Builders of clamping and feeding stations need an air cylinder whose working stroke can be changed when the product on the line changes. Today they fit another cylinder or add a stop to the machine. They want an adjustable-stroke pneumatic cylinder: the fitter sets where the outward stroke ends, from outside, with ordinary spanners, and the setting holds. It pushes and pulls, strokes every few seconds over two shifts, and runs on filtered, unlubricated air in a factory hall. It is a middle-priced catalogue product, at 20,000 a year.

It must fit brackets made for ISO 15552 size 50:
- mounting faces 186 mm apart, each with four M8 threads on a 46.5 mm square, full thread to 16 mm deep, and a collar, 4 mm long, for a 40 mm through bore
- rod end M16x1.5, 32 mm long, its shoulder 37 mm ahead of the front face when retracted
- two G1/4 ports on one side.

| Need | Target or limit |
|---|---|
| Full stroke | 80 mm |
| Shortest setting | 10 mm or less |
| Fineness of setting | 0.5 mm or finer |
| Force at 6 bar | at least 850 N each way, the two within 10% |
| Air pressure | 10 bar working, 15 bar proof |
| Moved load | 6 kg at 0.5 m/s, no metal-to-metal landing at any setting |
| Adjustable slowing | last 15 mm of travel, both ends, at any setting |
| Body section | within 72 mm square |
| Room behind the rear mounting face | 240 mm |
| Mass | 3 kg at most |
| Temperature | -10 to 60 °C |
| Position sensing | magnetic switches strapped on outside |

The designer's answer:

**What the loads come to**

The brackets lead to a 50 mm bore and a 20 mm rod. The ring between them is π/4 × (50² − 20²) = 1,649 mm². That gives 990 N at 6 bar, 1,650 N at 10 bar and 2.5 kN on a cap at proof pressure.

The moving parts add about 1.5 kg to the 6 kg load, so a landing at 0.5 m/s carries ½ × 7.5 × 0.5² = 0.94 J. I design for 1 J, with 10 bar still pushing.

**Where to stop the stroke**

The outward end has to be set, and the return end stays put.

| Option | Result |
|---|---|
| Single rod, screw through the rear cap | Limits the return, not the working end. Forces are 1,178 N out and 990 N back at 6 bar, 19% apart |
| Rod through both caps, short threaded stop on the rear | For a 5 mm stroke the thread must start near the cap. At full stroke it is then drawn some 75 mm in, through seal and bush |
| Rod through both caps, long counterbored sleeve | Thread stays outside, forces are equal. Chosen |

The sleeve is 91 mm long, with 12 mm of M16x1.5 at its outer end and a 21 mm counterbore 78 mm deep. The counterbore passes over plain rod as the sleeve is turned in. Travel is 75 mm, so the stroke runs from 80 down to 5 mm. One turn is 1.5 mm and one flat of the hexagon 0.25 mm. A lock nut jams it.

Retracted, the rear rod reaches 210 mm behind the mounting face. That is the price of this layout.

**Landing without metal contact**

A TPU pad in the sleeve's nose lands on the rear cap's boss, over about 418 mm². At rest at 10 bar that is 3.9 MPa. I estimate a 1 J landing at 6.1 kN and 0.7 mm of squeeze: ½ × 6,100 × 0.0007 = 2.1 J, against 1 J plus 1,650 N × 0.7 mm. The rod wiper lies 2 mm below the boss face, out of the pad's reach.

On the return, a 4 mm TPU washer on the piston lands on the cap's spigot. A second one guards the front.

**Slowing the last 20 mm**

A 25 mm sleeve on each side of the piston enters a seal in the cap and traps the exhaust. The air leaves through a gallery and a 2 mm drilling, past a needle. The full diameter runs 20 mm in the seal. The needle lifts 1.5 mm in three turns. Fully open, its seat passes 3.2 mm² against the drilling's 3.1, so the needle covers the whole range.

**Holding the piston on a 20 mm rod**

A one-piece rod would need rings in grooves, which leave the piston some end play to knock in. I split the rod. The rear half carries a stud through sleeve, piston and sleeve, and the front half screws onto it. At 50 Nm the M14x1.5 joint clamps with 50 / (0.2 × 0.014) = 17.9 kN, well above the 6.1 kN landing. The stud's relief, 11.7 mm, then carries 166 MPa in tension. Torque adds to that.

The lock nut takes 25 Nm, half the joint's torque, so setting the stroke won't undo the rod. The two rod bushes sit 194 mm apart, centre to centre, and guide the rod. The piston's wear ring runs 0.1 mm clear until side load bends the rod.

**Barrel and mounting threads on one square**

Tie rods round a plain tube would mean four long parts to tension together, and mounting nuts besides. An extruded barrel carries four screw channels in lobes instead. Its 2.5 mm wall sees 1.5 × 50 / (2 × 2.5) = 15 MPa at proof pressure. Aluminium lets the switches read the piston's magnet. The same section in steel (about 860 mm² × 124 mm) would add 0.55 kg and take the cylinder past 3 kg.

The cap screws and the bracket's M8 threads need the same 46.5 mm square. So each cap screw has a long head with an M8 thread inside, 16 mm of it. The bracket then pulls on steel, not on cast aluminium.

**Pieces at 20,000 a year**

| Piece | Material | Process | What it asks of the shape |
|---|---|---|---|
| Barrel | aluminium 6063-T6 | extruded, bored, tapped, honed, hard anodised | even wall, channels at tapping size |
| End cap, 2 alike | aluminium A380 | die cast, machined, painted | 2° draft, 0.5 mm stock on machined faces, cored pockets |
| Cap screw, 8 | bolt steel 23MnB4 | cold headed, rolled, tapped, hardened, zinc plated | straight hollow, no undercut |
| Front and rear rod | steel C45, chromed bar | turned, flats milled | thread reliefs, cones that lead into the seals |
| Piston, cushion sleeves | aluminium 6061-T6 | turned | fits and outside in one chucking |
| Stop sleeve | steel 11SMnPb30 | turned, hexagon milled, nickel plated | thread at the open end |
| Cushion needle, 2 | brass C360 | turned, socket broached, nickel plated | thread on a short head |
| Stop pad, buffers | TPU, 55 Shore D and 95 Shore A | injection moulded | draft, a bead that strips |

Bought: sintered bronze bushes, rod seals with wipers, cushion seals, piston seal, O-rings, split magnet and wear ring, needle retaining rings, M16x1.5 thin nuts, port plugs and thread cover.

**Building it up**

1. Press bush and cushion seal into each cap. Add rod seal, cap O-ring, the needle with its O-ring, and the retaining ring.
2. Fit the rings and seals to the piston, and a buffer to each cushion sleeve.
3. Stack sleeve, piston and sleeve on the rear rod's stud. Screw on the front rod with threadlocker, with a 17 mm spanner on each rod.
4. Grease the bore and slide the piston in.
5. Fit the caps over thread guards, ports to one side. Tighten the screws crosswise to 15 Nm with threadlocker.
6. Cycle and leak test.
7. Snap the pad into the stop sleeve. Run on sleeve, lock nut and rod nut, then fit cover and plugs.

**Check against the brief**

| Target | Verdict |
|---|---|
| Bracket, rod end and port sizes | Met: body 186 mm, M8 square 46.5 mm, collar 39.9 mm and 4 mm long, two G1/4 ports on one side, shoulder 37 mm, rod end 32 mm long (29 mm of thread beyond its relief), M8 thread from 4.5 to 20.5 mm below the face |
| Full stroke 80 mm | Met: 124 − 2 × 6 − 2 × 4 − 24 = 80 mm |
| Shortest setting 10 mm | Met: 5 mm |
| Fineness 0.5 mm | Met: 0.25 mm a flat |
| Ordinary spanners, setting holds | Spanners met: 30 mm on the sleeve, 24 mm on the nut. The nut clamps with 25 / (0.2 × 0.016) = 7.8 kN against the estimated 6.1 kN landing; holding and the pad's creep to be tested |
| 850 N each way, within 10% | Met: 990 N, about 950 N after an estimated 40 N of friction, and equal |
| 10 bar, 15 bar proof | Wall met: 15 MPa at proof against a yield of about 170 MPa. Screws met while their clamp lasts: 2.5 / 4 = 0.6 kN each against 9.4 kN. Caps and sealing to be tested |
| 6 kg at 0.5 m/s, no metal contact | To be tested; the squeeze is an estimate |
| Slowing over 15 mm, both ends, any setting | Missed at the outward end once the stroke is shortened by more than about 5 mm; met on the return, 20 mm, or the whole stroke where that is shorter |
| 72 mm square | Met: 65 mm |
| 240 mm behind the rear face | 210 mm without the slowing still to be added at the outward end; open with it |
| 3 kg | Estimated at 2.5 kg, likewise without that slowing; open with it |
| -10 to 60 °C | To be tested |
| Magnetic switches | To be tested |
| Strokes every few seconds over two shifts, unlubricated air | Not shown: fatigue of stud and rod threads to be worked out, wear of seals, bushes and pads to be tested |
| Middle price | Not costed; parts and assembly at 20,000 a year still to be worked out |

**Weak spots**

- Each millimetre off the stroke takes a millimetre off the front cushion. Beyond 20 mm only the pad softens the landing. Before release this end needs adjustable slowing, over 15 mm, that travels with the stop.
- Each cap screw clamps with 9.4 kN on 56 mm² of casting. That is 167 MPa, about the yield of A380, so the seats may settle. Threadlocker keeps the screws from turning, but the clamp force needs a test. If it drops, the screw needs a wider head.
- Porous castings show up only at the leak test.
- The rod threads are bare steel and need oil whenever the stroke is reset.
- The gap between pad and boss can pinch a finger. The instructions, still to be written, must tell the station's builder to guard the stop and rear rod, and the fitter to shut off and vent the air before reaching in.
- The model below lacks the slowing that travels with the stop. It takes up room and adds mass, so the 210 mm and 2.5 kg must then be worked out afresh.

design.py (build123d, millimetres) builds the pieces and their assembly, and ends with product, the parts list, where each made piece names the folder of its shop programs. Its other words: bodies: what moves as one, the first standing still; joins: how the copies of a body hold; joints: a tree, each at 0 in the pose drawn; after: joints that move first; holds_by: the pair that keeps a setting, or hand, or load; loose: taken away before the rest moves; stops: copies that meet at the end of a range; order: each copy with the way it comes from, and how far; show: about six seconds of the product at work; stands: false if it is held, hung or bolted down; mounted: what a wall, door or bench holds; comes_out: pulls right out; part_of: the larger machine; yearly: how many are made in a year; spec: the ratings, loads, sizes and flows of such a product.

FILE: design.py
"""Adjustable-stroke air cylinder: bore 50, stroke 80, adjustment 75."""
from math import cos, hypot, pi, radians, sqrt, tan

from build123d import *


BORE, STROKE, ADJUSTMENT = 50, 80, 75
SET_IN = 5  # the stop is set this far short of the full stroke
BODY_L = 106 + STROKE
BOLT_SQUARE, BOLT_D, BOLT_PITCH, BOLT_CORE = 46.5, 8, 1.25, 6.8  # ISO 15552: four M8
DRILL_ANGLE = 140
EDGE = 0.3  # broken edges
LEAD_ANGLE = 30  # lead-ins for seals

# End cap: z = 0 on the barrel's end, +z outward, ports toward +y
CAP_W, CAP_L, CAP_R = 65, 31, 2
COLLAR_D, COLLAR_L, COLLAR_LEAD = 39.9, 4, 1.6  # ISO 15552 centring collar, 40 d11, behind a lead-in cone
BOSS_D, BOSS_L, BOSS_R = 38, 26, 2
NOSE = CAP_L + BOSS_L
RIM, HUB_D, POST_D, RIB, POCKET_R, DRAFT = 2.5, 41, 18, 4, 2, 2
POCKET_FLOOR, PORT_FLOOR, NEEDLE_FLOOR, FLOOR_R = 3.5, 25, 16.5, 0.8
STOCK = 0.5  # machining stock on the casting's faces
CAST_FACE = CAP_L + STOCK
HEAD_FLOOR, HEAD_HOLE_D, BOLT_HOLE_D = 5, 12.5, 8.5
SPIGOT_D, SPIGOT_L = 49.94, 6
CAP_GROOVE_D, CAP_GROOVE = 47.6, (-3.7, -1.7)  # for an O-ring 47 x 1.5
CUSHION_SEAT_D, CUSHION_SEAT_Z, CUSHION_SEAL_L = 33, 2, 7  # open counterbore for a steel-cased cushion seal
CAVITY_D, CAVITY_Z = 30, 24
GALLERY_R, GALLERY_W, GALLERY_ARC, GALLERY_FLOOR = 20.15, 3.3, (53, 127), 4  # leads trapped air to the bleed, between walls of 2
SAVER_X, SAVER_INNER_D, SAVER_R, SAVER_FLOOR = (1.5, 13.5), 55.8, 1.2, 4  # cores the port's boss out beside the barrel's seat, where it would cast porous
BUSH_D, BUSH_L, BUSH_Z = 25.98, 20, 45  # seat for an ISO 2795 bush, 26 N7 as it is in light alloy
MOUTH_D = 23  # the stop pad lands round it
THROAT_D = 21
GLAND_D, GLAND = 26, (48, 53.5)  # the wiper lies deeper than the stop pad gives
PORT_X, PORT_Z = 7, 15.5
PORT_D, PORT_PITCH, PORT_CORE, PORT_MOUTH = 13.16, 1.337, 11.8, 14  # ISO 228 G1/4
PORT_TAP, PORT_DEPTH = 16, 18  # 12.5 of full thread above the tap's lead
FEED_D, FEED_DEPTH = 8, 26  # port to cavity
NEEDLE_X, NEEDLE_Z, WELL_MOUTH = -7.5, 9, 10.6
CLIP_GROOVE_D, CLIP_GROOVE_W, CLIP_DEPTH, CLIP_WIRE = 10.8, 0.9, 1, 0.8  # DIN 7993 B10
NEEDLE_M, NEEDLE_PITCH, NEEDLE_CORE, WELL_PLAIN, NEEDLE_TAP, WELL_DEPTH = 10, 0.5, 9.5, 2, 8.75, 9.5
SEAL_BORE, SEAL_MOUTH, SEAL_DRILL, SEAL_DEPTH = 6, 6.8, 5.8, 15.8  # reamed for the needle's O-ring, below thread and clip
SEAT_D, SEAT_DEPTH, SEAT_THROUGH = 2.5, 16.3, 22
BLEED_D, BLEED_X, BLEED_Y = 2, -9, 18  # gallery to needle

# Barrel
BARREL_L = BODY_L - 2 * CAP_L
TUBE_D, LOBE_W, LOBE_ROOT_R = 55, 13.5, 1.5
BARREL_TAP, LEAD_IN = 21, 1.5

# Cap screw: its head carries the mounting thread
HEAD_D, HEAD_L, SOCKET_AF, SOCKET_L = 12, 25.5, 8.1, 4  # socket for an 8 mm key
SHANK_L, BLANK_D, RUN_OUT = 22, 7.19, 2
MOUNT_TAP, MOUNT_DEPTH = 20, 22  # ISO 15552: full thread to 16 or more under the cap's face

# Cushion needle: z = 0 at its top
KEY_AF = 2.55  # socket for a 2.5 mm key
NEEDLE_HEAD_L, KEY_L, KEY_PILOT_D, KEY_PILOT_L = 4, 2.5, 2.6, 3  # the head carries the thread
LAND_D, LAND_END, NEEDLE_GROOVE_D, NEEDLE_GROOVE = 5.9, 10.7, 3.6, (-10, -8)  # for an O-ring 3.5 x 1.5
STEM_D, TIP_D, TIP_ANGLE = 3.5, 1.2, 20
NEEDLE_LIFT = 1.5  # from shut to the retaining ring
NEEDLE_SHUT = CLIP_DEPTH + CLIP_GROOVE_W / 2 + CLIP_WIRE / 2 + NEEDLE_LIFT  # depth of its top

# Piston group
BUFFER_D, BUFFER_BORE, BUFFER_L, NOTCH_W, NOTCH_L = 48, 21.7, 4, 3, 1  # a washer on each face of the piston
PISTON_D, PISTON_BORE = 49.4, 15
PISTON_L = BARREL_L - STROKE - 2 * (SPIGOT_L + BUFFER_L)
SEAL_GROOVE_D, SEAL_GROOVE = 41, (3, 7.6)
WEAR_GROOVE_D, WEAR_GROOVE = 46.9, (10.8, 21)  # the two bushes guide the rod; the ring runs 0.1 clear until the rod bends
MAGNET_GROOVE_D, MAGNET_GROOVE = 39, (13.8, 18)
STUD_GROOVE_D, STUD_GROOVE = 17.4, (18, 20)  # for an O-ring 15 x 1.5
SPEAR_D, SPEAR_L, SPEAR_BORE, SPEAR_FLANGE, SPEAR_HOLE = 25, 29, 20.05, 6, 15.2  # cushion sleeve
SPEAR_NOSE_D, SPEAR_NOSE_L, SPEAR_NECK_D = 23, 3, 22  # the neck holds the buffer captive

# Rods: z = 0 where each bears on its cushion sleeve
ROD_SIZE, ROD_D = 20, 19.97  # piston rod bar 20 f7, sold ground, hard chromed and polished
ROD_M, ROD_PITCH, ROD_THREAD_L = 16, 1.5, 32  # ISO 4395 rod end, M16x1.5
RELIEF_D, RELIEF_L, ROD_TIP, CONE_D, CONE_L = 13.7, 3, 1.2, 18.5, 2
FLATS_AF, FLATS_L, FLAT_ROOT_R = 17, 10, 2
REAR_FLATS_L = 8  # two flats that hold the rear rod while the joint is tightened; the stop covers them
CENTRE_D, CENTRE_ANGLE = 4, 60  # centre hole for the tailstock
SHOULDER_OUT = 37  # ISO 15552: shoulder ahead of the cap, retracted
ROD_SEAT = PISTON_L / 2 + SPEAR_FLANGE
FRONT_PLAIN = BODY_L / 2 + SHOULDER_OUT + STROKE / 2 - ROD_SEAT
FRONT_L = FRONT_PLAIN + ROD_THREAD_L
STUD_D, STUD_M, STUD_PITCH, STUD_CORE, STUD_RELIEF_D = 14.98, 14, 1.5, 12.5, 11.7
PILOT_L, STUD_END = 2 * ROD_SEAT + 12, 2 * ROD_SEAT + 30
PILOT_DEPTH, JOINT_TAP, JOINT_DEPTH = 13, 35, 38

# Stroke stop
NUT_AF, NUT_L = 24, 8  # ISO 8675 M16x1.5
PAD_D, PAD_L = 34, 5
PAD_BORE, PAD_SEAT_D, PAD_SEAT_L, PAD_BEAD_D, PAD_BEAD = 21, 24, 4, 25, (2, 4)  # the pad's neck bears on the seat's floor
STOP_D, STOP_L = 33, 16 + ADJUSTMENT
STOP_AF, STOP_HEX_L, STOP_END_D, STOP_END_L = 30, 11, 29, 1.5
REAR_CLEAR = REAR_FLATS_L  # at full stroke the flats stay outside the boss
STOP_BORE, STOP_BORE_L = 21, ADJUSTMENT + REAR_CLEAR - PAD_L
BOSS_END = BARREL_L / 2 + NOSE
REAR_PLAIN = BOSS_END + REAR_CLEAR + STROKE / 2 - ROD_SEAT
REAR_L = REAR_PLAIN - REAR_CLEAR + PAD_L + STOP_L + NUT_L

# Bought rings
CAP_RING, STUD_RING, NEEDLE_RING = (47, 1.5), (15, 1.5), (3.5, 1.5)  # O-rings: bore, cord
WEAR_D, WEAR_W, MAGNET_D, MAGNET_W, SPLIT_ARC = 49.8, 10, 46.8, 4, 357  # 50 and 47, sold with a minus tolerance
BUSH_SOLD_D = 26.05  # 26 s7; the pressing mandrel sizes its bore to 20 H7

# Shipping covers
PLUG_FLANGE_D, PLUG_FLANGE_L, PLUG_BORE = 15.5, 1, 9
PLUG_D, PLUG_L, PLUG_RIB_D, PLUG_RIB_W, PLUG_RIBS = 11.3, 8, 12.2, 1.1, (2.5, 5.2)
COVER_D, COVER_L, COVER_R, PIP_D, PIP_L = 18.4, 21.5, 3.5, 4, 2.5
COVER_BORE, COVER_DEPTH, COVER_DRAFT = 16.1, 20, 0.6

UP = (Align.CENTER, Align.CENTER, Align.MIN)
DOWN = (Align.CENTER, Align.CENTER, Align.MAX)


def slope(length, angle):
    return length * tan(radians(angle))


def point(d):
    """Length of a drill's point."""
    return slope(d / 2, 90 - DRILL_ANGLE / 2)


def middle(span):
    return sum(span) / 2


def section(*corners):
    """Half section of a round piece, from (diameter, z) corners."""
    with BuildSketch(Plane.XZ) as half:
        Polygon(*[(d / 2, z) for d, z in corners], align=None)
    return half.sketch


def band(inner, outer, span):
    """Half section of a groove or plain ring."""
    return section((inner, span[0]), (outer, span[0]), (outer, span[1]), (inner, span[1]))


def spanner_flat(length):
    """What a flat takes away beyond x = 0, down to z = -length, where it runs out in a radius."""
    with BuildPart() as cut:
        with BuildSketch(Plane.XZ):
            RectangleRounded(length, 2 * length, FLAT_ROOT_R, align=(Align.MIN, Align.CENTER))
        extrude(amount=2 * length, both=True)
    return cut.part


def barrel_section():
    with BuildSketch() as profile:
        Circle(TUBE_D / 2)
        for angle in (45, -45):
            SlotCenterToCenter(BOLT_SQUARE * sqrt(2), LOBE_W, rotation=angle)
        fillet(profile.vertices().filter_by(lambda v: abs(hypot(v.X, v.Y) - TUBE_D / 2) < 0.01), LOBE_ROOT_R)
        Circle(BORE / 2, mode=Mode.SUBTRACT)
        with GridLocations(BOLT_SQUARE, BOLT_SQUARE, 2, 2):
            Circle(BOLT_CORE / 2, mode=Mode.SUBTRACT)
    return profile.sketch


def make_barrel():
    with BuildPart() as barrel:
        extrude(barrel_section(), BARREL_L / 2, both=True)
        for end in (Plane.XY.offset(BARREL_L / 2), Plane.YX.offset(BARREL_L / 2)):
            with Locations(end):
                Cone(BORE / 2, BORE / 2 + slope(LEAD_IN, LEAD_ANGLE), LEAD_IN, align=DOWN, mode=Mode.SUBTRACT)
                with GridLocations(BOLT_SQUARE, BOLT_SQUARE, 2, 2):
                    Hole(BOLT_D / 2, BARREL_TAP)
    return barrel.part


def cap_pocket(floor):
    """A cored pocket between hub, rim and two corner posts."""
    post, inside, root = BOLT_SQUARE / 2, CAP_W / 2 - RIM, RIB / sqrt(2)
    with BuildPart() as pocket:
        with BuildSketch(Plane((0, 0, CAST_FACE), x_dir=(-1, 0, 0), z_dir=(0, 0, -1))) as outline:
            Polygon((0, root), (post, post + root), (post, inside), (-post, inside), (-post, post + root), align=None)
            Circle(HUB_D / 2, mode=Mode.SUBTRACT)
            with PolarLocations(post * sqrt(2), 4, 45):
                Circle(POST_D / 2, mode=Mode.SUBTRACT)
            fillet(outline.vertices(), POCKET_R)
        extrude(amount=CAST_FACE - floor, taper=DRAFT)
        fillet(pocket.edges().group_by(Axis.Z)[0], FLOOR_R)
    return pocket.part


def cap_cores():
    """What the die leaves hollow in the cap's outer face; the pocket under port and needle is shallower."""
    with BuildPart() as cores:
        add(cap_pocket(NEEDLE_FLOOR))
        with BuildSketch(Plane.XY.offset(NEEDLE_FLOOR - 1)), Locations((PORT_X - PORT_D / 2 - RIM, 0)):  # metal round the port
            Rectangle(CAP_W, CAP_W, align=(Align.MIN, Align.MIN))
        extrude(amount=PORT_FLOOR - NEEDLE_FLOOR + 1, taper=DRAFT, mode=Mode.SUBTRACT)
        with PolarLocations(0, 3, 90, 270):
            add(cap_pocket(POCKET_FLOOR))
        with Locations((0, 0, HEAD_FLOOR)), GridLocations(BOLT_SQUARE, BOLT_SQUARE, 2, 2):
            Cone(HEAD_HOLE_D / 2, HEAD_HOLE_D / 2 + slope(CAST_FACE - HEAD_FLOOR, DRAFT), CAST_FACE - HEAD_FLOOR, align=UP)
    return cores.part


def inner_core(outline, mouth, floor):
    """A pocket cored from the barrel's side."""
    with BuildPart() as core:
        with BuildSketch(Plane.XY.offset(mouth - STOCK)):
            add(outline)
        extrude(amount=floor - mouth + STOCK, taper=DRAFT)
        fillet(core.edges().group_by(Axis.Z)[-1], 0.5)
    return core.part


def inner_cores():
    """The bleed's gallery in the spigot's end, and the metal saver under the port."""
    with BuildSketch() as gallery:
        with BuildLine(mode=Mode.PRIVATE):
            path = CenterArc((0, 0), GALLERY_R, GALLERY_ARC[0], GALLERY_ARC[1] - GALLERY_ARC[0])
        SlotArc(path, GALLERY_W)
    with BuildSketch() as saver:
        with Locations((SAVER_X[0], 0)):
            Rectangle(SAVER_X[1] - SAVER_X[0], CAP_W / 2 - CAP_R, align=(Align.MIN, Align.MIN))
        Circle(SAVER_INNER_D / 2, mode=Mode.SUBTRACT)
        fillet(saver.vertices(), SAVER_R)
    return [inner_core(gallery.sketch, -SPIGOT_L, GALLERY_FLOOR), inner_core(saver.sketch, 0, SAVER_FLOOR)]


CAP_SPIGOT = [(SPIGOT_D - 0.6, -SPIGOT_L), (SPIGOT_D, 0.5 - SPIGOT_L), (SPIGOT_D, 0)]
CAP_COLLAR = [(BOSS_D, CAP_L + COLLAR_L + COLLAR_LEAD), (COLLAR_D, CAP_L + COLLAR_L), (COLLAR_D, CAP_L)]
CAP_CAVITY = [(CUSHION_SEAT_D + 0.6, -SPIGOT_L), (CUSHION_SEAT_D, 0.8 - SPIGOT_L), (CUSHION_SEAT_D, CUSHION_SEAT_Z), (CAVITY_D, CUSHION_SEAT_Z),
              (CAVITY_D, CAVITY_Z), (BUSH_D + 0.7, CAVITY_Z), (BUSH_D, CAVITY_Z + 1), (BUSH_D, BUSH_Z), (THROAT_D, BUSH_Z)]
CAP_MOUTH = [(MOUTH_D + 2 * EDGE, NOSE), (MOUTH_D, NOSE - EDGE), (MOUTH_D, GLAND[0]), (THROAT_D, GLAND[0])]


def make_end_cap():
    top = Plane.ZX.offset(CAP_W / 2)
    with BuildPart() as cap:
        with BuildSketch():
            RectangleRounded(CAP_W, CAP_W, CAP_R)
        extrude(amount=CAP_L)
        add(cap_cores(), mode=Mode.SUBTRACT)
        with Locations((0, 0, CAP_L)):
            Cylinder(BOSS_D / 2, BOSS_L, align=UP)
        fillet(cap.edges().sort_by(Axis.Z)[-1], BOSS_R)
        revolve(section(*CAP_COLLAR, (BOSS_D, CAP_L)))
        revolve(section((0, -SPIGOT_L), *CAP_SPIGOT, (0, 0)))
        add(inner_cores(), mode=Mode.SUBTRACT)
        for cut in (section((0, -SPIGOT_L), *CAP_CAVITY, *CAP_MOUTH[::-1], (0, NOSE)), band(CAP_GROOVE_D, BORE, CAP_GROOVE), band(0, GLAND_D, GLAND)):
            revolve(cut, mode=Mode.SUBTRACT)
        with GridLocations(BOLT_SQUARE, BOLT_SQUARE, 2, 2):
            Hole(BOLT_HOLE_D / 2, HEAD_FLOOR)
        with Locations(top * Pos(PORT_Z, PORT_X)):  # air port
            CounterSinkHole(PORT_D / 2, PORT_MOUTH / 2, PORT_TAP, 90)
            Hole(PORT_CORE / 2, PORT_DEPTH)
            Hole(FEED_D / 2, FEED_DEPTH)
            with Locations((0, 0, -PORT_DEPTH)):
                Cone(0, PORT_CORE / 2, point(PORT_CORE), align=DOWN, mode=Mode.SUBTRACT)
        with Locations(top * Pos(NEEDLE_Z, NEEDLE_X)):  # needle valve
            CounterSinkHole(NEEDLE_M / 2, WELL_MOUTH / 2, NEEDLE_TAP, 90)
            Hole(NEEDLE_CORE / 2, WELL_DEPTH)
            Hole(SEAL_BORE / 2, SEAL_DEPTH)
            Hole(SEAL_DRILL / 2, SEAT_DEPTH)
            Hole(SEAT_D / 2, SEAT_THROUGH)
            with Locations((0, 0, -CLIP_DEPTH)):
                Cylinder(CLIP_GROOVE_D / 2, CLIP_GROOVE_W, align=DOWN, mode=Mode.SUBTRACT)
            with Locations((0, 0, -WELL_DEPTH)):
                Cone(0, SEAL_MOUTH / 2, SEAL_MOUTH / 2 / slope(1, LEAD_ANGLE), align=DOWN, mode=Mode.SUBTRACT)
        with Locations((BLEED_X, BLEED_Y, 0)):
            Cylinder(BLEED_D / 2, NEEDLE_Z, align=UP, mode=Mode.SUBTRACT)
    return cap.part


SCREW_HEAD = [(BLANK_D, -EDGE), (BLANK_D + 2 * EDGE, 0), (HEAD_D, 0), (HEAD_D, HEAD_L - EDGE), (HEAD_D - 2 * EDGE, HEAD_L)]


def screw_hollow(depth):
    return [(BOLT_CORE, HEAD_L), (BOLT_CORE, HEAD_L - depth), (0, HEAD_L - depth - slope(BOLT_CORE / 2, 31))]


def make_cap_screw():
    with BuildPart() as screw:
        revolve(section((0, -SHANK_L), (BLANK_D, -SHANK_L), *SCREW_HEAD, *screw_hollow(MOUNT_DEPTH)))
        revolve(band(0, BOLT_D, (-SHANK_L, -RUN_OUT)))
        with BuildSketch(Plane.XY.offset(HEAD_L)):
            RegularPolygon(SOCKET_AF / 2, 6, major_radius=False)
        extrude(amount=-SOCKET_L, mode=Mode.SUBTRACT)
        with Locations((0, 0, HEAD_L)):
            Hole(BOLT_D / 2, MOUNT_TAP)
    return screw.part


CONE_START = NEEDLE_SHUT - SEAT_DEPTH + (STEM_D - SEAT_D) / 2 / slope(1, TIP_ANGLE)
NEEDLE_TIP = CONE_START - (STEM_D - TIP_D) / 2 / slope(1, TIP_ANGLE)
NEEDLE_OUTLINE = [(TIP_D, NEEDLE_TIP), (STEM_D, CONE_START), (STEM_D, -LAND_END), (LAND_D, -LAND_END), (LAND_D, -NEEDLE_HEAD_L),
                  (NEEDLE_M - 2 * EDGE, -NEEDLE_HEAD_L), (NEEDLE_M, EDGE - NEEDLE_HEAD_L), (NEEDLE_M, 0)]


def make_cushion_needle():
    with BuildPart() as needle:
        revolve(section((0, NEEDLE_TIP), *NEEDLE_OUTLINE, (0, 0)))
        revolve(band(NEEDLE_GROOVE_D, NEEDLE_M, NEEDLE_GROOVE), mode=Mode.SUBTRACT)
        revolve(section((0, 0), (KEY_PILOT_D, 0), (KEY_PILOT_D, -KEY_PILOT_L), (0, -KEY_PILOT_L - point(KEY_PILOT_D))), mode=Mode.SUBTRACT)
        with BuildSketch():
            RegularPolygon(KEY_AF / 2, 6, major_radius=False)
        extrude(amount=-KEY_L, mode=Mode.SUBTRACT)
    return needle.part


def rod_end(shoulder, tip):
    """Outline from the thread's tip to the end of the cone that leads the rod into its seal."""
    return [(ROD_M - 2 * ROD_TIP, tip), (ROD_M, tip - ROD_TIP), (ROD_M, shoulder), (CONE_D, shoulder), (ROD_D, shoulder - CONE_L)]


CENTRE_L = slope(CENTRE_D / 2, 90 - CENTRE_ANGLE / 2)
PILOT_HOLE = [(PISTON_BORE + 2 * EDGE, 0), (PISTON_BORE, EDGE), (PISTON_BORE, PILOT_DEPTH), (STUD_M, PILOT_DEPTH)]
STUD = [(STUD_M - 2, -STUD_END), (STUD_M, 1 - STUD_END), (STUD_M, -PILOT_L), (STUD_D, 1.5 - PILOT_L),
        (STUD_D, 0), (ROD_D - 2 * EDGE, 0), (ROD_D, EDGE)]


def make_front_rod():
    with BuildPart() as rod:
        revolve(section((0, FRONT_L), *rod_end(FRONT_PLAIN, FRONT_L), (ROD_D, EDGE), (ROD_D - 2 * EDGE, 0), *PILOT_HOLE,
                        (STUD_M, JOINT_TAP), (STUD_CORE, JOINT_TAP), (STUD_CORE, JOINT_DEPTH), (0, JOINT_DEPTH + point(STUD_CORE))))
        revolve(band(RELIEF_D, ROD_D, (FRONT_PLAIN, FRONT_PLAIN + RELIEF_L)), mode=Mode.SUBTRACT)
        with Locations((0, 0, FRONT_PLAIN)), PolarLocations(FLATS_AF / 2, 4):
            add(spanner_flat(FLATS_L), mode=Mode.SUBTRACT)
    return rod.part


def make_rear_rod():
    with BuildPart() as rod:
        revolve(section((0, REAR_L - CENTRE_L), (CENTRE_D, REAR_L), *rod_end(REAR_PLAIN, REAR_L), *STUD[::-1], (0, -STUD_END)))
        revolve(band(RELIEF_D, ROD_D, (REAR_PLAIN, REAR_PLAIN + RELIEF_L)), mode=Mode.SUBTRACT)
        revolve(band(STUD_RELIEF_D, ROD_D, (-PILOT_L - RELIEF_L, -PILOT_L)), mode=Mode.SUBTRACT)
        with Locations((0, 0, REAR_PLAIN)), PolarLocations(FLATS_AF / 2, 2):
            add(spanner_flat(REAR_FLATS_L), mode=Mode.SUBTRACT)
    return rod.part


def make_piston():
    with BuildPart() as piston:
        Cylinder(PISTON_D / 2, PISTON_L, align=UP)
        Hole(PISTON_BORE / 2)
        chamfer(piston.edges().filter_by(GeomType.CIRCLE), EDGE)
        for d, span in ((SEAL_GROOVE_D, SEAL_GROOVE), (WEAR_GROOVE_D, WEAR_GROOVE), (MAGNET_GROOVE_D, MAGNET_GROOVE)):
            revolve(band(d, BORE, span), mode=Mode.SUBTRACT)
        revolve(band(0, STUD_GROOVE_D, STUD_GROOVE), mode=Mode.SUBTRACT)
    return piston.part


SPEAR_OUTSIDE = [(SPEAR_NOSE_D, SPEAR_L), (SPEAR_D, SPEAR_L - SPEAR_NOSE_L), (SPEAR_D, BUFFER_L)]
SPEAR_NECK = [(SPEAR_NECK_D - 2 * EDGE, 0), (SPEAR_NECK_D, EDGE), (SPEAR_NECK_D, BUFFER_L)]
SPEAR_INSIDE = [(SPEAR_BORE + 2 * EDGE, SPEAR_L), (SPEAR_BORE, SPEAR_L - EDGE), (SPEAR_BORE, SPEAR_FLANGE), (SPEAR_HOLE, SPEAR_FLANGE)]


def make_cushion_sleeve():
    with BuildPart() as sleeve:
        revolve(section(*SPEAR_NECK, *SPEAR_OUTSIDE[::-1], *SPEAR_INSIDE, (SPEAR_HOLE, 0)))
    return sleeve.part


STOP_INSIDE = [(PAD_SEAT_D + 2 * EDGE, 0), (PAD_SEAT_D, EDGE), (PAD_SEAT_D, PAD_SEAT_L), (STOP_BORE, PAD_SEAT_L)]


def make_stop_sleeve():
    with BuildPart() as sleeve:
        revolve(section((STOP_END_D, STOP_L), (STOP_D, STOP_L - STOP_END_L), (STOP_D, EDGE), (STOP_D - 2 * EDGE, 0), *STOP_INSIDE,
                        (STOP_BORE, STOP_BORE_L), (ROD_M, STOP_BORE_L + point(STOP_BORE - ROD_M)), (ROD_M, STOP_L)))
        revolve(band(0, PAD_BEAD_D, PAD_BEAD), mode=Mode.SUBTRACT)
        with Locations((0, 0, STOP_L)), PolarLocations(STOP_AF / 2, 6, 30):
            add(spanner_flat(STOP_HEX_L), mode=Mode.SUBTRACT)
    return sleeve.part


def make_stop_pad():
    with BuildPart() as pad:  # its bore flares, so that its face doesn't overhang the boss's mouth
        revolve(section((PAD_BORE + 0.3, 2 - PAD_L), (MOUTH_D + 2 * EDGE, -PAD_L), (PAD_D - 0.2, -PAD_L), (PAD_D, 0), (PAD_SEAT_D, 0),
                        (PAD_SEAT_D, PAD_BEAD[0]), (PAD_BEAD_D, PAD_BEAD[0] + EDGE), (PAD_SEAT_D - 0.4, PAD_SEAT_L), (PAD_BORE, PAD_SEAT_L)))
        fillet(pad.edges().group_by(Axis.Z)[0].sort_by(SortBy.LENGTH)[-1], 0.4)
    return pad.part


def make_buffer():
    with BuildPart() as buffer:
        revolve(section((BUFFER_BORE, 0), (BUFFER_D, 0), (BUFFER_D - 0.2, BUFFER_L), (BUFFER_BORE + 0.1, BUFFER_L)))
        with Locations((0, 0, BUFFER_L)), PolarLocations(BUFFER_D / 2, 4):  # notches let air reach the piston's rim
            Box(BUFFER_D - SPEAR_D - 2, NOTCH_W, NOTCH_L, align=DOWN, mode=Mode.SUBTRACT)
    return buffer.part


# Bought parts

def make_port_plug():
    with BuildPart() as plug:
        revolve(section((0, -PLUG_L), (PLUG_D, EDGE - PLUG_L), (PLUG_D, -EDGE), (PORT_MOUTH, 0), (PLUG_FLANGE_D, 0.05), (PLUG_FLANGE_D, PLUG_FLANGE_L),
                        (PLUG_BORE, PLUG_FLANGE_L), (PLUG_BORE - 0.4, 1.4 - PLUG_L), (0, 1.4 - PLUG_L)))
        fillet(plug.edges().group_by(Axis.Z)[-1], EDGE)
        fillet(plug.faces().filter_by(Axis.Z).sort_by(Axis.Z)[0].edges(), 1)
        for depth in PLUG_RIBS:  # the ribs grip the crests of the port's thread
            revolve(section((PLUG_D, -depth), (PLUG_RIB_D, -depth - 0.1), (PLUG_RIB_D, -depth - 0.6), (PLUG_D, -depth - PLUG_RIB_W)))
    return plug.part


def make_thread_cover():
    with BuildPart() as cover:
        with BuildSketch():
            Circle(COVER_D / 2)
        extrude(amount=COVER_L, taper=COVER_DRAFT)
        fillet(cover.edges().sort_by(Axis.Z)[-1], COVER_R)
        with Locations((0, 0, COVER_L)):
            Cone(PIP_D / 2, PIP_D / 4, PIP_L, align=UP)
        fillet(cover.edges().sort_by(Axis.Z)[-1], PIP_D / 5)
        with BuildSketch():
            Circle(COVER_BORE / 2)
        extrude(amount=COVER_DEPTH, taper=COVER_DRAFT, mode=Mode.SUBTRACT)
        fillet(cover.edges().filter_by(GeomType.CIRCLE).filter_by_position(Axis.Z, COVER_DEPTH - 0.1, COVER_DEPTH + 0.1), COVER_R - 1.5)
    return cover.part


def make_nut():
    corner = NUT_AF / cos(pi / 6)
    bevel = slope((corner - NUT_AF) / 2, 30)
    with BuildPart() as nut:
        with BuildSketch():
            RegularPolygon(corner / 2, 6)
        extrude(amount=NUT_L)
        revolve(section((ROD_M, 0), (NUT_AF, 0), (corner + 1, bevel + 0.3), (corner + 1, NUT_L - bevel - 0.3), (NUT_AF, NUT_L), (ROD_M, NUT_L)),
                mode=Mode.INTERSECT)
    return nut.part


def make_o_ring(bore, cord):
    with BuildPart() as ring:
        Torus((bore + cord) / 2, cord / 2)
    return ring.part


def make_needle_clip():
    with BuildPart() as clip:
        Torus((CLIP_GROOVE_D - CLIP_WIRE) / 2, CLIP_WIRE / 2, major_angle=325)
    return clip.part


def make_rod_bush():
    with BuildPart() as bush:
        revolve(band(ROD_SIZE, BUSH_SOLD_D, (0, BUSH_L)))
        chamfer(bush.edges().filter_by(GeomType.CIRCLE), 0.6)
    return bush.part


def make_rod_seal():
    with BuildPart() as seal:  # two lips toward the air, a wiper toward the outside
        revolve(section((19.2, 0.9), (21, 0.3), (23, 2.8), (25, 0.3), (26.8, 0.9), (26, 3.5), (26, 5.5), (22.6, 5.5),
                        (21, 7), (19.6, 6.8), (20.6, 5), (20.6, 3.5)))
    return seal.part


def make_cushion_seal():
    with BuildPart() as seal:  # the lip holds trapped air and yields to incoming air; the flange of its steel case backs it, 0.5 off the sleeve
        revolve(section((30.6, 0), (33.3, 0), (33.3, CUSHION_SEAL_L), (SPEAR_D + 1, CUSHION_SEAL_L), (SPEAR_D + 1, 4.5), (24.4, 0.9), (26.2, 0.5), (29, 4)))
    return seal.part


def make_piston_seal():
    with BuildPart() as seal:  # two-way, with a grease pocket between its lips
        revolve(section((SEAL_GROOVE_D, -2), (43, -2), (45.5, -1.3), (48, -2), (49.4, -2), (51.2, -1), (49.8, 0), (51.2, 1), (49.4, 2),
                        (48, 2), (45.5, 1.3), (43, 2), (SEAL_GROOVE_D, 2)))
    return seal.part


def make_wear_ring():
    with BuildPart() as ring:
        revolve(band(WEAR_GROOVE_D, WEAR_D, (-WEAR_W / 2, WEAR_W / 2)), revolution_arc=SPLIT_ARC)
    return ring.part


def make_magnet_ring():
    with BuildPart() as ring:
        revolve(band(MAGNET_GROOVE_D, MAGNET_D, (-MAGNET_W / 2, MAGNET_W / 2)), revolution_arc=SPLIT_ARC)
    return ring.part


# Places: the rod lies along x and points to -x
AXIS_Z = CAP_W / 2
PISTON_X = SET_IN - STROKE / 2
FRONT_X, REAR_X = PISTON_X - ROD_SEAT, PISTON_X + ROD_SEAT
STOP_X = BOSS_END + PAD_L
NEEDLE_SET = NEEDLE_SHUT - NEEDLE_LIFT / 2  # half open


def on_axis(x, way=1, turn=0):
    return Plane((x, 0, AXIS_Z), x_dir=(0, way, 0), z_dir=(way, 0, 0)).location * Rot(0, 0, turn)


CAPS = [on_axis(way * BARREL_L / 2, way) for way in (-1, 1)]
PORTS = [cap * Location((PORT_X, CAP_W / 2, PORT_Z), (-90, 0, 0)) for cap in CAPS]
WELLS = [cap * Location((NEEDLE_X, CAP_W / 2, NEEDLE_Z), (-90, 0, 0)) for cap in CAPS]
CORNERS = list(GridLocations(BOLT_SQUARE, BOLT_SQUARE, 2, 2))
PISTON = on_axis(PISTON_X - PISTON_L / 2)
PISTON_FACES = [on_axis(PISTON_X + way * PISTON_L / 2, way) for way in (-1, 1)]


def up(z):
    return Pos(0, 0, z)


if __name__ == "__main__":
    cap, screw, needle, spear, buffer = make_end_cap(), make_cap_screw(), make_cushion_needle(), make_cushion_sleeve(), make_buffer()
    nut, plug, bush, clip = make_nut(), make_port_plug(), make_rod_bush(), make_needle_clip()
    rod_seal, cushion_seal, cap_ring, needle_ring = make_rod_seal(), make_cushion_seal(), make_o_ring(*CAP_RING), make_o_ring(*NEEDLE_RING)
    assembly = Compound(children=[
        on_axis(0) * make_barrel(),  # Barrel
        *[at * cap for at in CAPS],  # End cap
        *[at * corner * up(HEAD_FLOOR) * screw for at in CAPS for corner in CORNERS],  # Cap screw
        *[at * up(middle(CAP_GROOVE)) * cap_ring for at in CAPS],  # Cap O-ring
        *[at * up(BUSH_Z - BUSH_L) * bush for at in CAPS],  # Rod bush
        *[at * up(GLAND[0]) * rod_seal for at in CAPS],  # Rod seal
        *[at * up(CUSHION_SEAT_Z - CUSHION_SEAL_L) * cushion_seal for at in CAPS],  # Cushion seal
        *[at * up(-NEEDLE_SET) * needle for at in WELLS],  # Cushion needle
        *[at * up(middle(NEEDLE_GROOVE) - NEEDLE_SET) * needle_ring for at in WELLS],  # Needle O-ring
        *[at * up(-CLIP_DEPTH - CLIP_GROOVE_W / 2) * clip for at in WELLS],  # Needle clip
        *[at * plug for at in PORTS],  # Port plug
        PISTON * make_piston(),  # Piston
        PISTON * up(middle(SEAL_GROOVE)) * make_piston_seal(),  # Piston seal
        PISTON * up(middle(STUD_GROOVE)) * make_o_ring(*STUD_RING),  # Piston O-ring
        PISTON * up(middle(MAGNET_GROOVE)) * make_magnet_ring(),  # Magnet ring
        PISTON * up(middle(WEAR_GROOVE)) * make_wear_ring(),  # Wear ring
        *[at * spear for at in PISTON_FACES],  # Cushion sleeve
        *[at * buffer for at in PISTON_FACES],  # Buffer
        on_axis(FRONT_X, -1, 45) * make_front_rod(),  # Front rod
        on_axis(REAR_X) * make_rear_rod(),  # Rear rod
        on_axis(FRONT_X - FRONT_PLAIN, -1, 50) * nut,  # Rod nut
        on_axis(FRONT_X - FRONT_L + COVER_DEPTH, -1) * make_thread_cover(),  # Thread cover
        on_axis(STOP_X) * make_stop_sleeve(),  # Stop sleeve
        on_axis(STOP_X) * make_stop_pad(),  # Stop pad
        on_axis(STOP_X + STOP_L) * nut,  # Lock nut
    ])

X, Z = [1, 0, 0], [0, 0, 1]
ENDS = {1: -1, 2: 1}  # copy number: the way that its cap faces
TURN = 360 / ROD_PITCH  # degrees of the stop for a millimetre
NEEDLE_TURN = 180 * NEEDLE_LIFT / NEEDLE_PITCH  # degrees from half open to seat or ring
RETRACTED, SHORTEST, LONGEST = STROKE - SET_IN, (SET_IN - ADJUSTMENT) * TURN, SET_IN * TURN
ROD_END, COVER_OFF = [FRONT_X - FRONT_PLAIN, 0, AXIS_Z], 35
SHOW_SETTING = 36
FORCE = round(0.6 * pi / 4 * (BORE ** 2 - ROD_SIZE ** 2))  # newtons at 6 bar
LANDING, BUMP = 6100, 6600  # newtons on the stop pad (55 Shore D) and on a buffer (95 Shore A) when the rod lands with 1 J at 10 bar


def made(folder, material, finish, *threads, **more):
    planned = [{"male": male, "d": d, "pitch": pitch, "from": start, "to": end} for male, d, pitch, start, end in threads]
    return {"folder": folder, "material": material, "finish": finish, **({"threads": planned} if planned else {}), **more}


def bought(name, material, finish, grams, **more):
    return {"bought": name, "material": material, "finish": finish, "grams": grams, **more}


def put(names, way, travel, **more):
    return {"put": names if isinstance(names, list) else [names], "from": way, "travel": travel, **more}


def cap_steps(n):
    out, inward = [ENDS[n], 0, 0], [-ENDS[n], 0, 0]
    return [{"group": f"needle {n}", "steps": [{"put": [f"Cushion needle-{n}"]}, put(f"Needle O-ring-{n}", Z, 6)]},
            {"group": f"cap {n}", "steps": [
                {"put": [f"End cap-{n}"]}, put(f"Rod bush-{n}", inward, 60), put(f"Rod seal-{n}", out, 15),
                put(f"Cushion seal-{n}", inward, 12), put(f"Cap O-ring-{n}", inward, 12),
                put(f"@needle {n}", Z, 22), put(f"Needle clip-{n}", Z, 5)]},
            put(f"@cap {n}", out, 200), put([f"Cap screw-{4 * n - k}" for k in range(4)], out, 55)]


NUT = bought("thin hexagon nut ISO 8675 M16x1.5", "steel", "zinc steel", 19,
             threads=[{"male": False, "d": ROD_M, "pitch": ROD_PITCH, "from": [0, 0, 0], "to": [0, 0, NUT_L]}])

product = {
    "name": "Adjustable-stroke pneumatic cylinder 50 x 80",
    "yearly": 20000,
    "pieces": {
        "Barrel": made("barrel", "aluminium 6063-T6", "#ececee anodised aluminium",
                       *[(False, BOLT_D, BOLT_PITCH, c.position + (0, 0, way * BARREL_L / 2), c.position + (0, 0, way * (BARREL_L / 2 - BARREL_TAP)))
                         for c in CORNERS for way in (-1, 1)]),
        "End cap": made("end_cap", "aluminium A380", "#c9c8cb paint",
                        (False, NEEDLE_M, NEEDLE_PITCH, [NEEDLE_X, CAP_W / 2 - WELL_PLAIN, NEEDLE_Z], [NEEDLE_X, CAP_W / 2 - NEEDLE_TAP, NEEDLE_Z]),
                        (False, PORT_D, PORT_PITCH, [PORT_X, CAP_W / 2, PORT_Z], [PORT_X, CAP_W / 2 - PORT_TAP, PORT_Z])),
        "Cap screw": made("cap_screw", "bolt steel 23MnB4", "zinc steel", (True, BOLT_D, BOLT_PITCH, [0, 0, -RUN_OUT], [0, 0, -SHANK_L]),
                          (False, BOLT_D, BOLT_PITCH, [0, 0, HEAD_L - SOCKET_L], [0, 0, HEAD_L - MOUNT_TAP])),
        "Cushion needle": made("cushion_needle", "brass C360", "nickel", (True, NEEDLE_M, NEEDLE_PITCH, [0, 0, 0], [0, 0, -NEEDLE_HEAD_L])),
        "Front rod": made("front_rod", "steel C45", "chrome", (True, ROD_M, ROD_PITCH, [0, 0, FRONT_PLAIN + RELIEF_L], [0, 0, FRONT_L]),
                          (False, STUD_M, STUD_PITCH, [0, 0, PILOT_DEPTH], [0, 0, JOINT_TAP])),
        "Rear rod": made("rear_rod", "steel C45", "chrome", (True, ROD_M, ROD_PITCH, [0, 0, REAR_PLAIN + RELIEF_L], [0, 0, REAR_L]),
                         (True, STUD_M, STUD_PITCH, [0, 0, -PILOT_L - RELIEF_L], [0, 0, -STUD_END])),
        "Piston": made("piston", "aluminium 6061-T6", "aluminium"),
        "Cushion sleeve": made("cushion_sleeve", "aluminium 6061-T6", "aluminium"),
        "Stop sleeve": made("stop_sleeve", "free-cutting steel 11SMnPb30", "#e6d3b0 nickel",
                            (False, ROD_M, ROD_PITCH, [0, 0, STOP_BORE_L + 1], [0, 0, STOP_L])),
        "Stop pad": made("stop_pad", "TPU", "#d8d6d8 plastic"),
        "Buffer": made("buffer", "TPU", "#d8d6d8 plastic"),
        "Port plug": bought("push-in protective plug for G1/4", "LDPE", "#3f6ff0 plastic", 0.5, flexible=True),
        "Thread cover": bought("push-on protective cap for M16 x 20", "LDPE", "#4f7ff5 plastic", 1.4, flexible=True),
        "Rod nut": NUT,
        "Lock nut": NUT,
        "Cap O-ring": {"bought": "ORING 47x1.5", "material": "rubber NBR"},
        "Piston O-ring": {"bought": "ORING 15x1.5", "material": "rubber NBR"},
        "Needle O-ring": {"bought": "ORING 3.5x1.5", "material": "rubber NBR"},
        "Needle clip": bought("round wire snap ring DIN 7993 B10, in a bore 10, wire 0.8", "spring steel", "steel, oiled", 0.11, flexible=True),
        "Rod bush": bought("sintered bronze bush 20 x 26 x 20", "sintered bronze SINT-A50, oil-soaked", "bronze", 28.6),
        "Rod seal": bought("pneumatic rod seal with wiper 20 x 26 x 7, 16 bar", "rubber PU", "black rubber", 1.3),
        "Cushion seal": bought("pneumatic cushion seal on a rubber-covered steel case 25 x 33 x 7, 16 bar", "rubber NBR", "black rubber", 4),
        "Piston seal": bought("pneumatic two-way piston seal 50 x 41 x 4, 16 bar", "rubber NBR", "black rubber", 3),
        "Magnet ring": bought("split piston magnet 47 x 39 x 4, ferrite bonded in rubber", "rubber NBR", "#4a3528 rubber", 7.5),
        "Wear ring": bought("split piston guide ring 50 x 47 x 10", "PTFE", "white plastic", 4.8, flexible=True),
    },
    "bodies": {
        "body": ["Barrel-1"],
        "rod": ["Piston-1", "Piston seal-1", "Piston O-ring-1", "Magnet ring-1", "Wear ring-1", "Cushion sleeve-1", "Cushion sleeve-2",
                "Buffer-1", "Buffer-2", "Front rod-1", "Rear rod-1"],
        "rod nut": ["Rod nut-1"],
        "cover": ["Thread cover-1"],
        "stop": ["Stop sleeve-1", "Stop pad-1"],
        "lock nut": ["Lock nut-1"],
        **{f"needle {n}": [f"Cushion needle-{n}", f"Needle O-ring-{n}"] for n in ENDS},
        **{f"plug {n}": [f"Port plug-{n}"] for n in ENDS},
    },
    "joins": [["Stop pad-1", "Stop sleeve-1", "snap"],
              *[[f"{piece}-{n}", f"{seat}-{n}", "press"] for n in ENDS
                for piece, seat in (("Rod bush", "End cap"), ("Cushion seal", "End cap"), ("Buffer", "Cushion sleeve"))],
              ["Front rod-1", "Rear rod-1", "glue"],  # threadlocker; tightened to 50 Nm between the flats of both rods, twice the lock nut's torque
              *[[f"Cap screw-{n}", "Barrel-1", "glue"] for n in range(1, 9)]],  # threadlocker that a key undoes; tightened to 15 Nm
    "joints": [
        {"name": "stroke", "type": "turn-slide", "on": "body", "moves": "rod", "at": [0, 0, AXIS_Z], "axis": X,
         "range": [-SET_IN, RETRACTED], "after": {"lock": LONGEST, "adjust": LONGEST}, "holds_by": "load"},
        {"name": "adjust", "type": "screw", "on": "rod", "moves": "stop", "at": [STOP_X + STOP_L, 0, AXIS_Z], "axis": X, "pitch": ROD_PITCH,
         "range": [SHORTEST, LONGEST], "after": {"stroke.slide": RETRACTED, "lock": LONGEST}, "holds_by": ["Lock nut-1", "Stop sleeve-1"]},  # jammed with 25 Nm
        {"name": "lock", "type": "screw", "on": "rod", "moves": "lock nut", "at": [STOP_X + STOP_L, 0, AXIS_Z], "axis": X, "pitch": ROD_PITCH,
         "range": [SHORTEST, LONGEST + (NUT_L + 1) * TURN], "after": {"stroke.slide": RETRACTED, "adjust": SHORTEST}, "comes_out": True},
        {"name": "uncover", "type": "slide", "on": "rod", "moves": "cover", "at": ROD_END, "axis": [-1, 0, 0], "range": [0, COVER_OFF], "loose": True},
        {"name": "rod nut", "type": "screw", "on": "rod", "moves": "rod nut", "at": ROD_END, "axis": [-1, 0, 0], "pitch": ROD_PITCH,
         "range": [0, (ROD_THREAD_L + 1) * TURN], "after": {"uncover": COVER_OFF}, "comes_out": True},
        *[{"name": f"cushion {n}", "type": "screw", "on": "body", "moves": f"needle {n}", "at": WELLS[n - 1].position, "axis": Z, "pitch": NEEDLE_PITCH,
           "range": [-NEEDLE_TURN, NEEDLE_TURN], "holds_by": [f"Needle O-ring-{n}", f"End cap-{n}"]} for n in ENDS],
        *[{"name": f"unplug {n}", "type": "slide", "on": "body", "moves": f"plug {n}", "at": PORTS[n - 1].position, "axis": Z,
           "range": [0, 25], "loose": True} for n in ENDS],
    ],
    "stops": [{"joint": "stroke.slide", "at": -SET_IN, "between": ["Stop pad-1", "End cap-2"]},
              {"joint": "stroke.slide", "at": RETRACTED, "between": ["Buffer-2", "End cap-2"]}],
    "order": [
        {"put": ["Barrel-1"]},
        {"group": "piston", "steps": [
            {"put": ["Piston-1"]}, put("Piston O-ring-1", X, 8), put("Magnet ring-1", X, 12), put("Wear ring-1", X, 16), put("Piston seal-1", [-1, 0, 0], 10)]},
        *[{"group": f"sleeve {n}", "steps": [{"put": [f"Cushion sleeve-{n}"]}, put(f"Buffer-{n}", [-ENDS[n], 0, 0], 8)]} for n in ENDS],
        {"group": "rod", "steps": [
            {"put": ["Rear rod-1"]}, put("@sleeve 2", [-1, 0, 0], 95), put("@piston", [-1, 0, 0], 65),
            put("@sleeve 1", [-1, 0, 0], 40), put("Front rod-1", [-1, 0, 0], 40)]},
        put("@rod", [-1, 0, 0], 300), *cap_steps(1), *cap_steps(2),
        {"group": "stop", "steps": [{"put": ["Stop sleeve-1"]}, put("Stop pad-1", [-1, 0, 0], 8)]},
        put("@stop", X, 115), put("Lock nut-1", X, 16), put("Rod nut-1", [-1, 0, 0], 36), put("Thread cover-1", [-1, 0, 0], 24),
        put(["Port plug-1", "Port plug-2"], Z, 12),
    ],
    "show": [{"move": {"unplug 1": 25, "unplug 2": 25, "cushion 1": -180, "cushion 2": -180}, "seconds": 0.5},
             *[{"move": {"stroke.slide": at}, "seconds": 0.7} for at in (RETRACTED, 0, RETRACTED)],
             {"move": {"lock": 180}, "seconds": 0.3}, *[{"move": {joint: -SHOW_SETTING * TURN}, "seconds": 1} for joint in ("adjust", "lock")],
             *[{"move": {"stroke.slide": at}, "seconds": 0.5} for at in (SHOW_SETTING, RETRACTED, SHOW_SETTING)]],
    "stands": False, "mounted": ["End cap-1"], "part_of": "clamping or feeding station of a machine",
    "spec": {
        "size": [469, CAP_W, None], "grams": 2500,
        "mates": [["End cap-1", "ISO cylinder front 50"], ["End cap-2", "ISO cylinder front 50"], ["Front rod-1", "rod thread M16x1.5"],
                  *[[f"End cap-{n}", "G1/4 port", PORTS[n - 1].position, [0, 0, 1]] for n in ENDS]],
        "work": [{"drive": "stroke.slide", "by": "fluid", "out": "stroke.slide", "travel": STROKE, "newtons": FORCE}],
        "loads": [{"in": "Barrel-1", "bar": 10}, {"on": "Front rod-1", "newtons": round(FORCE / 0.6), "way": [-1, 0, 0]},
                  {"on": "Stop sleeve-1", "newtons": LANDING, "way": X}, {"on": "Buffer-2", "newtons": BUMP, "way": [-1, 0, 0]}],
        "flows": [{"of": "air", "bar": 10, "in": (PORTS[n - 1] * up(-10)).position, "out": [ENDS[n] * (BARREL_L / 2 - SPIGOT_L - 3), 0, AXIS_Z + 18],
                   "open": {"stroke.slide": 35, f"unplug {n}": 25}, "bore": 6} for n in ENDS]
        + [{"of": "air", "bar": 10, "in": [BARREL_L / 2 - SPIGOT_L - 0.5, 0, AXIS_Z + GALLERY_R], "out": (PORTS[1] * up(-10)).position,
            "open": {"stroke.slide": RETRACTED - 10, "cushion 2": NEEDLE_TURN}, "shut": {"stroke.slide": RETRACTED - 10, "cushion 2": -NEEDLE_TURN}}],
    },
}
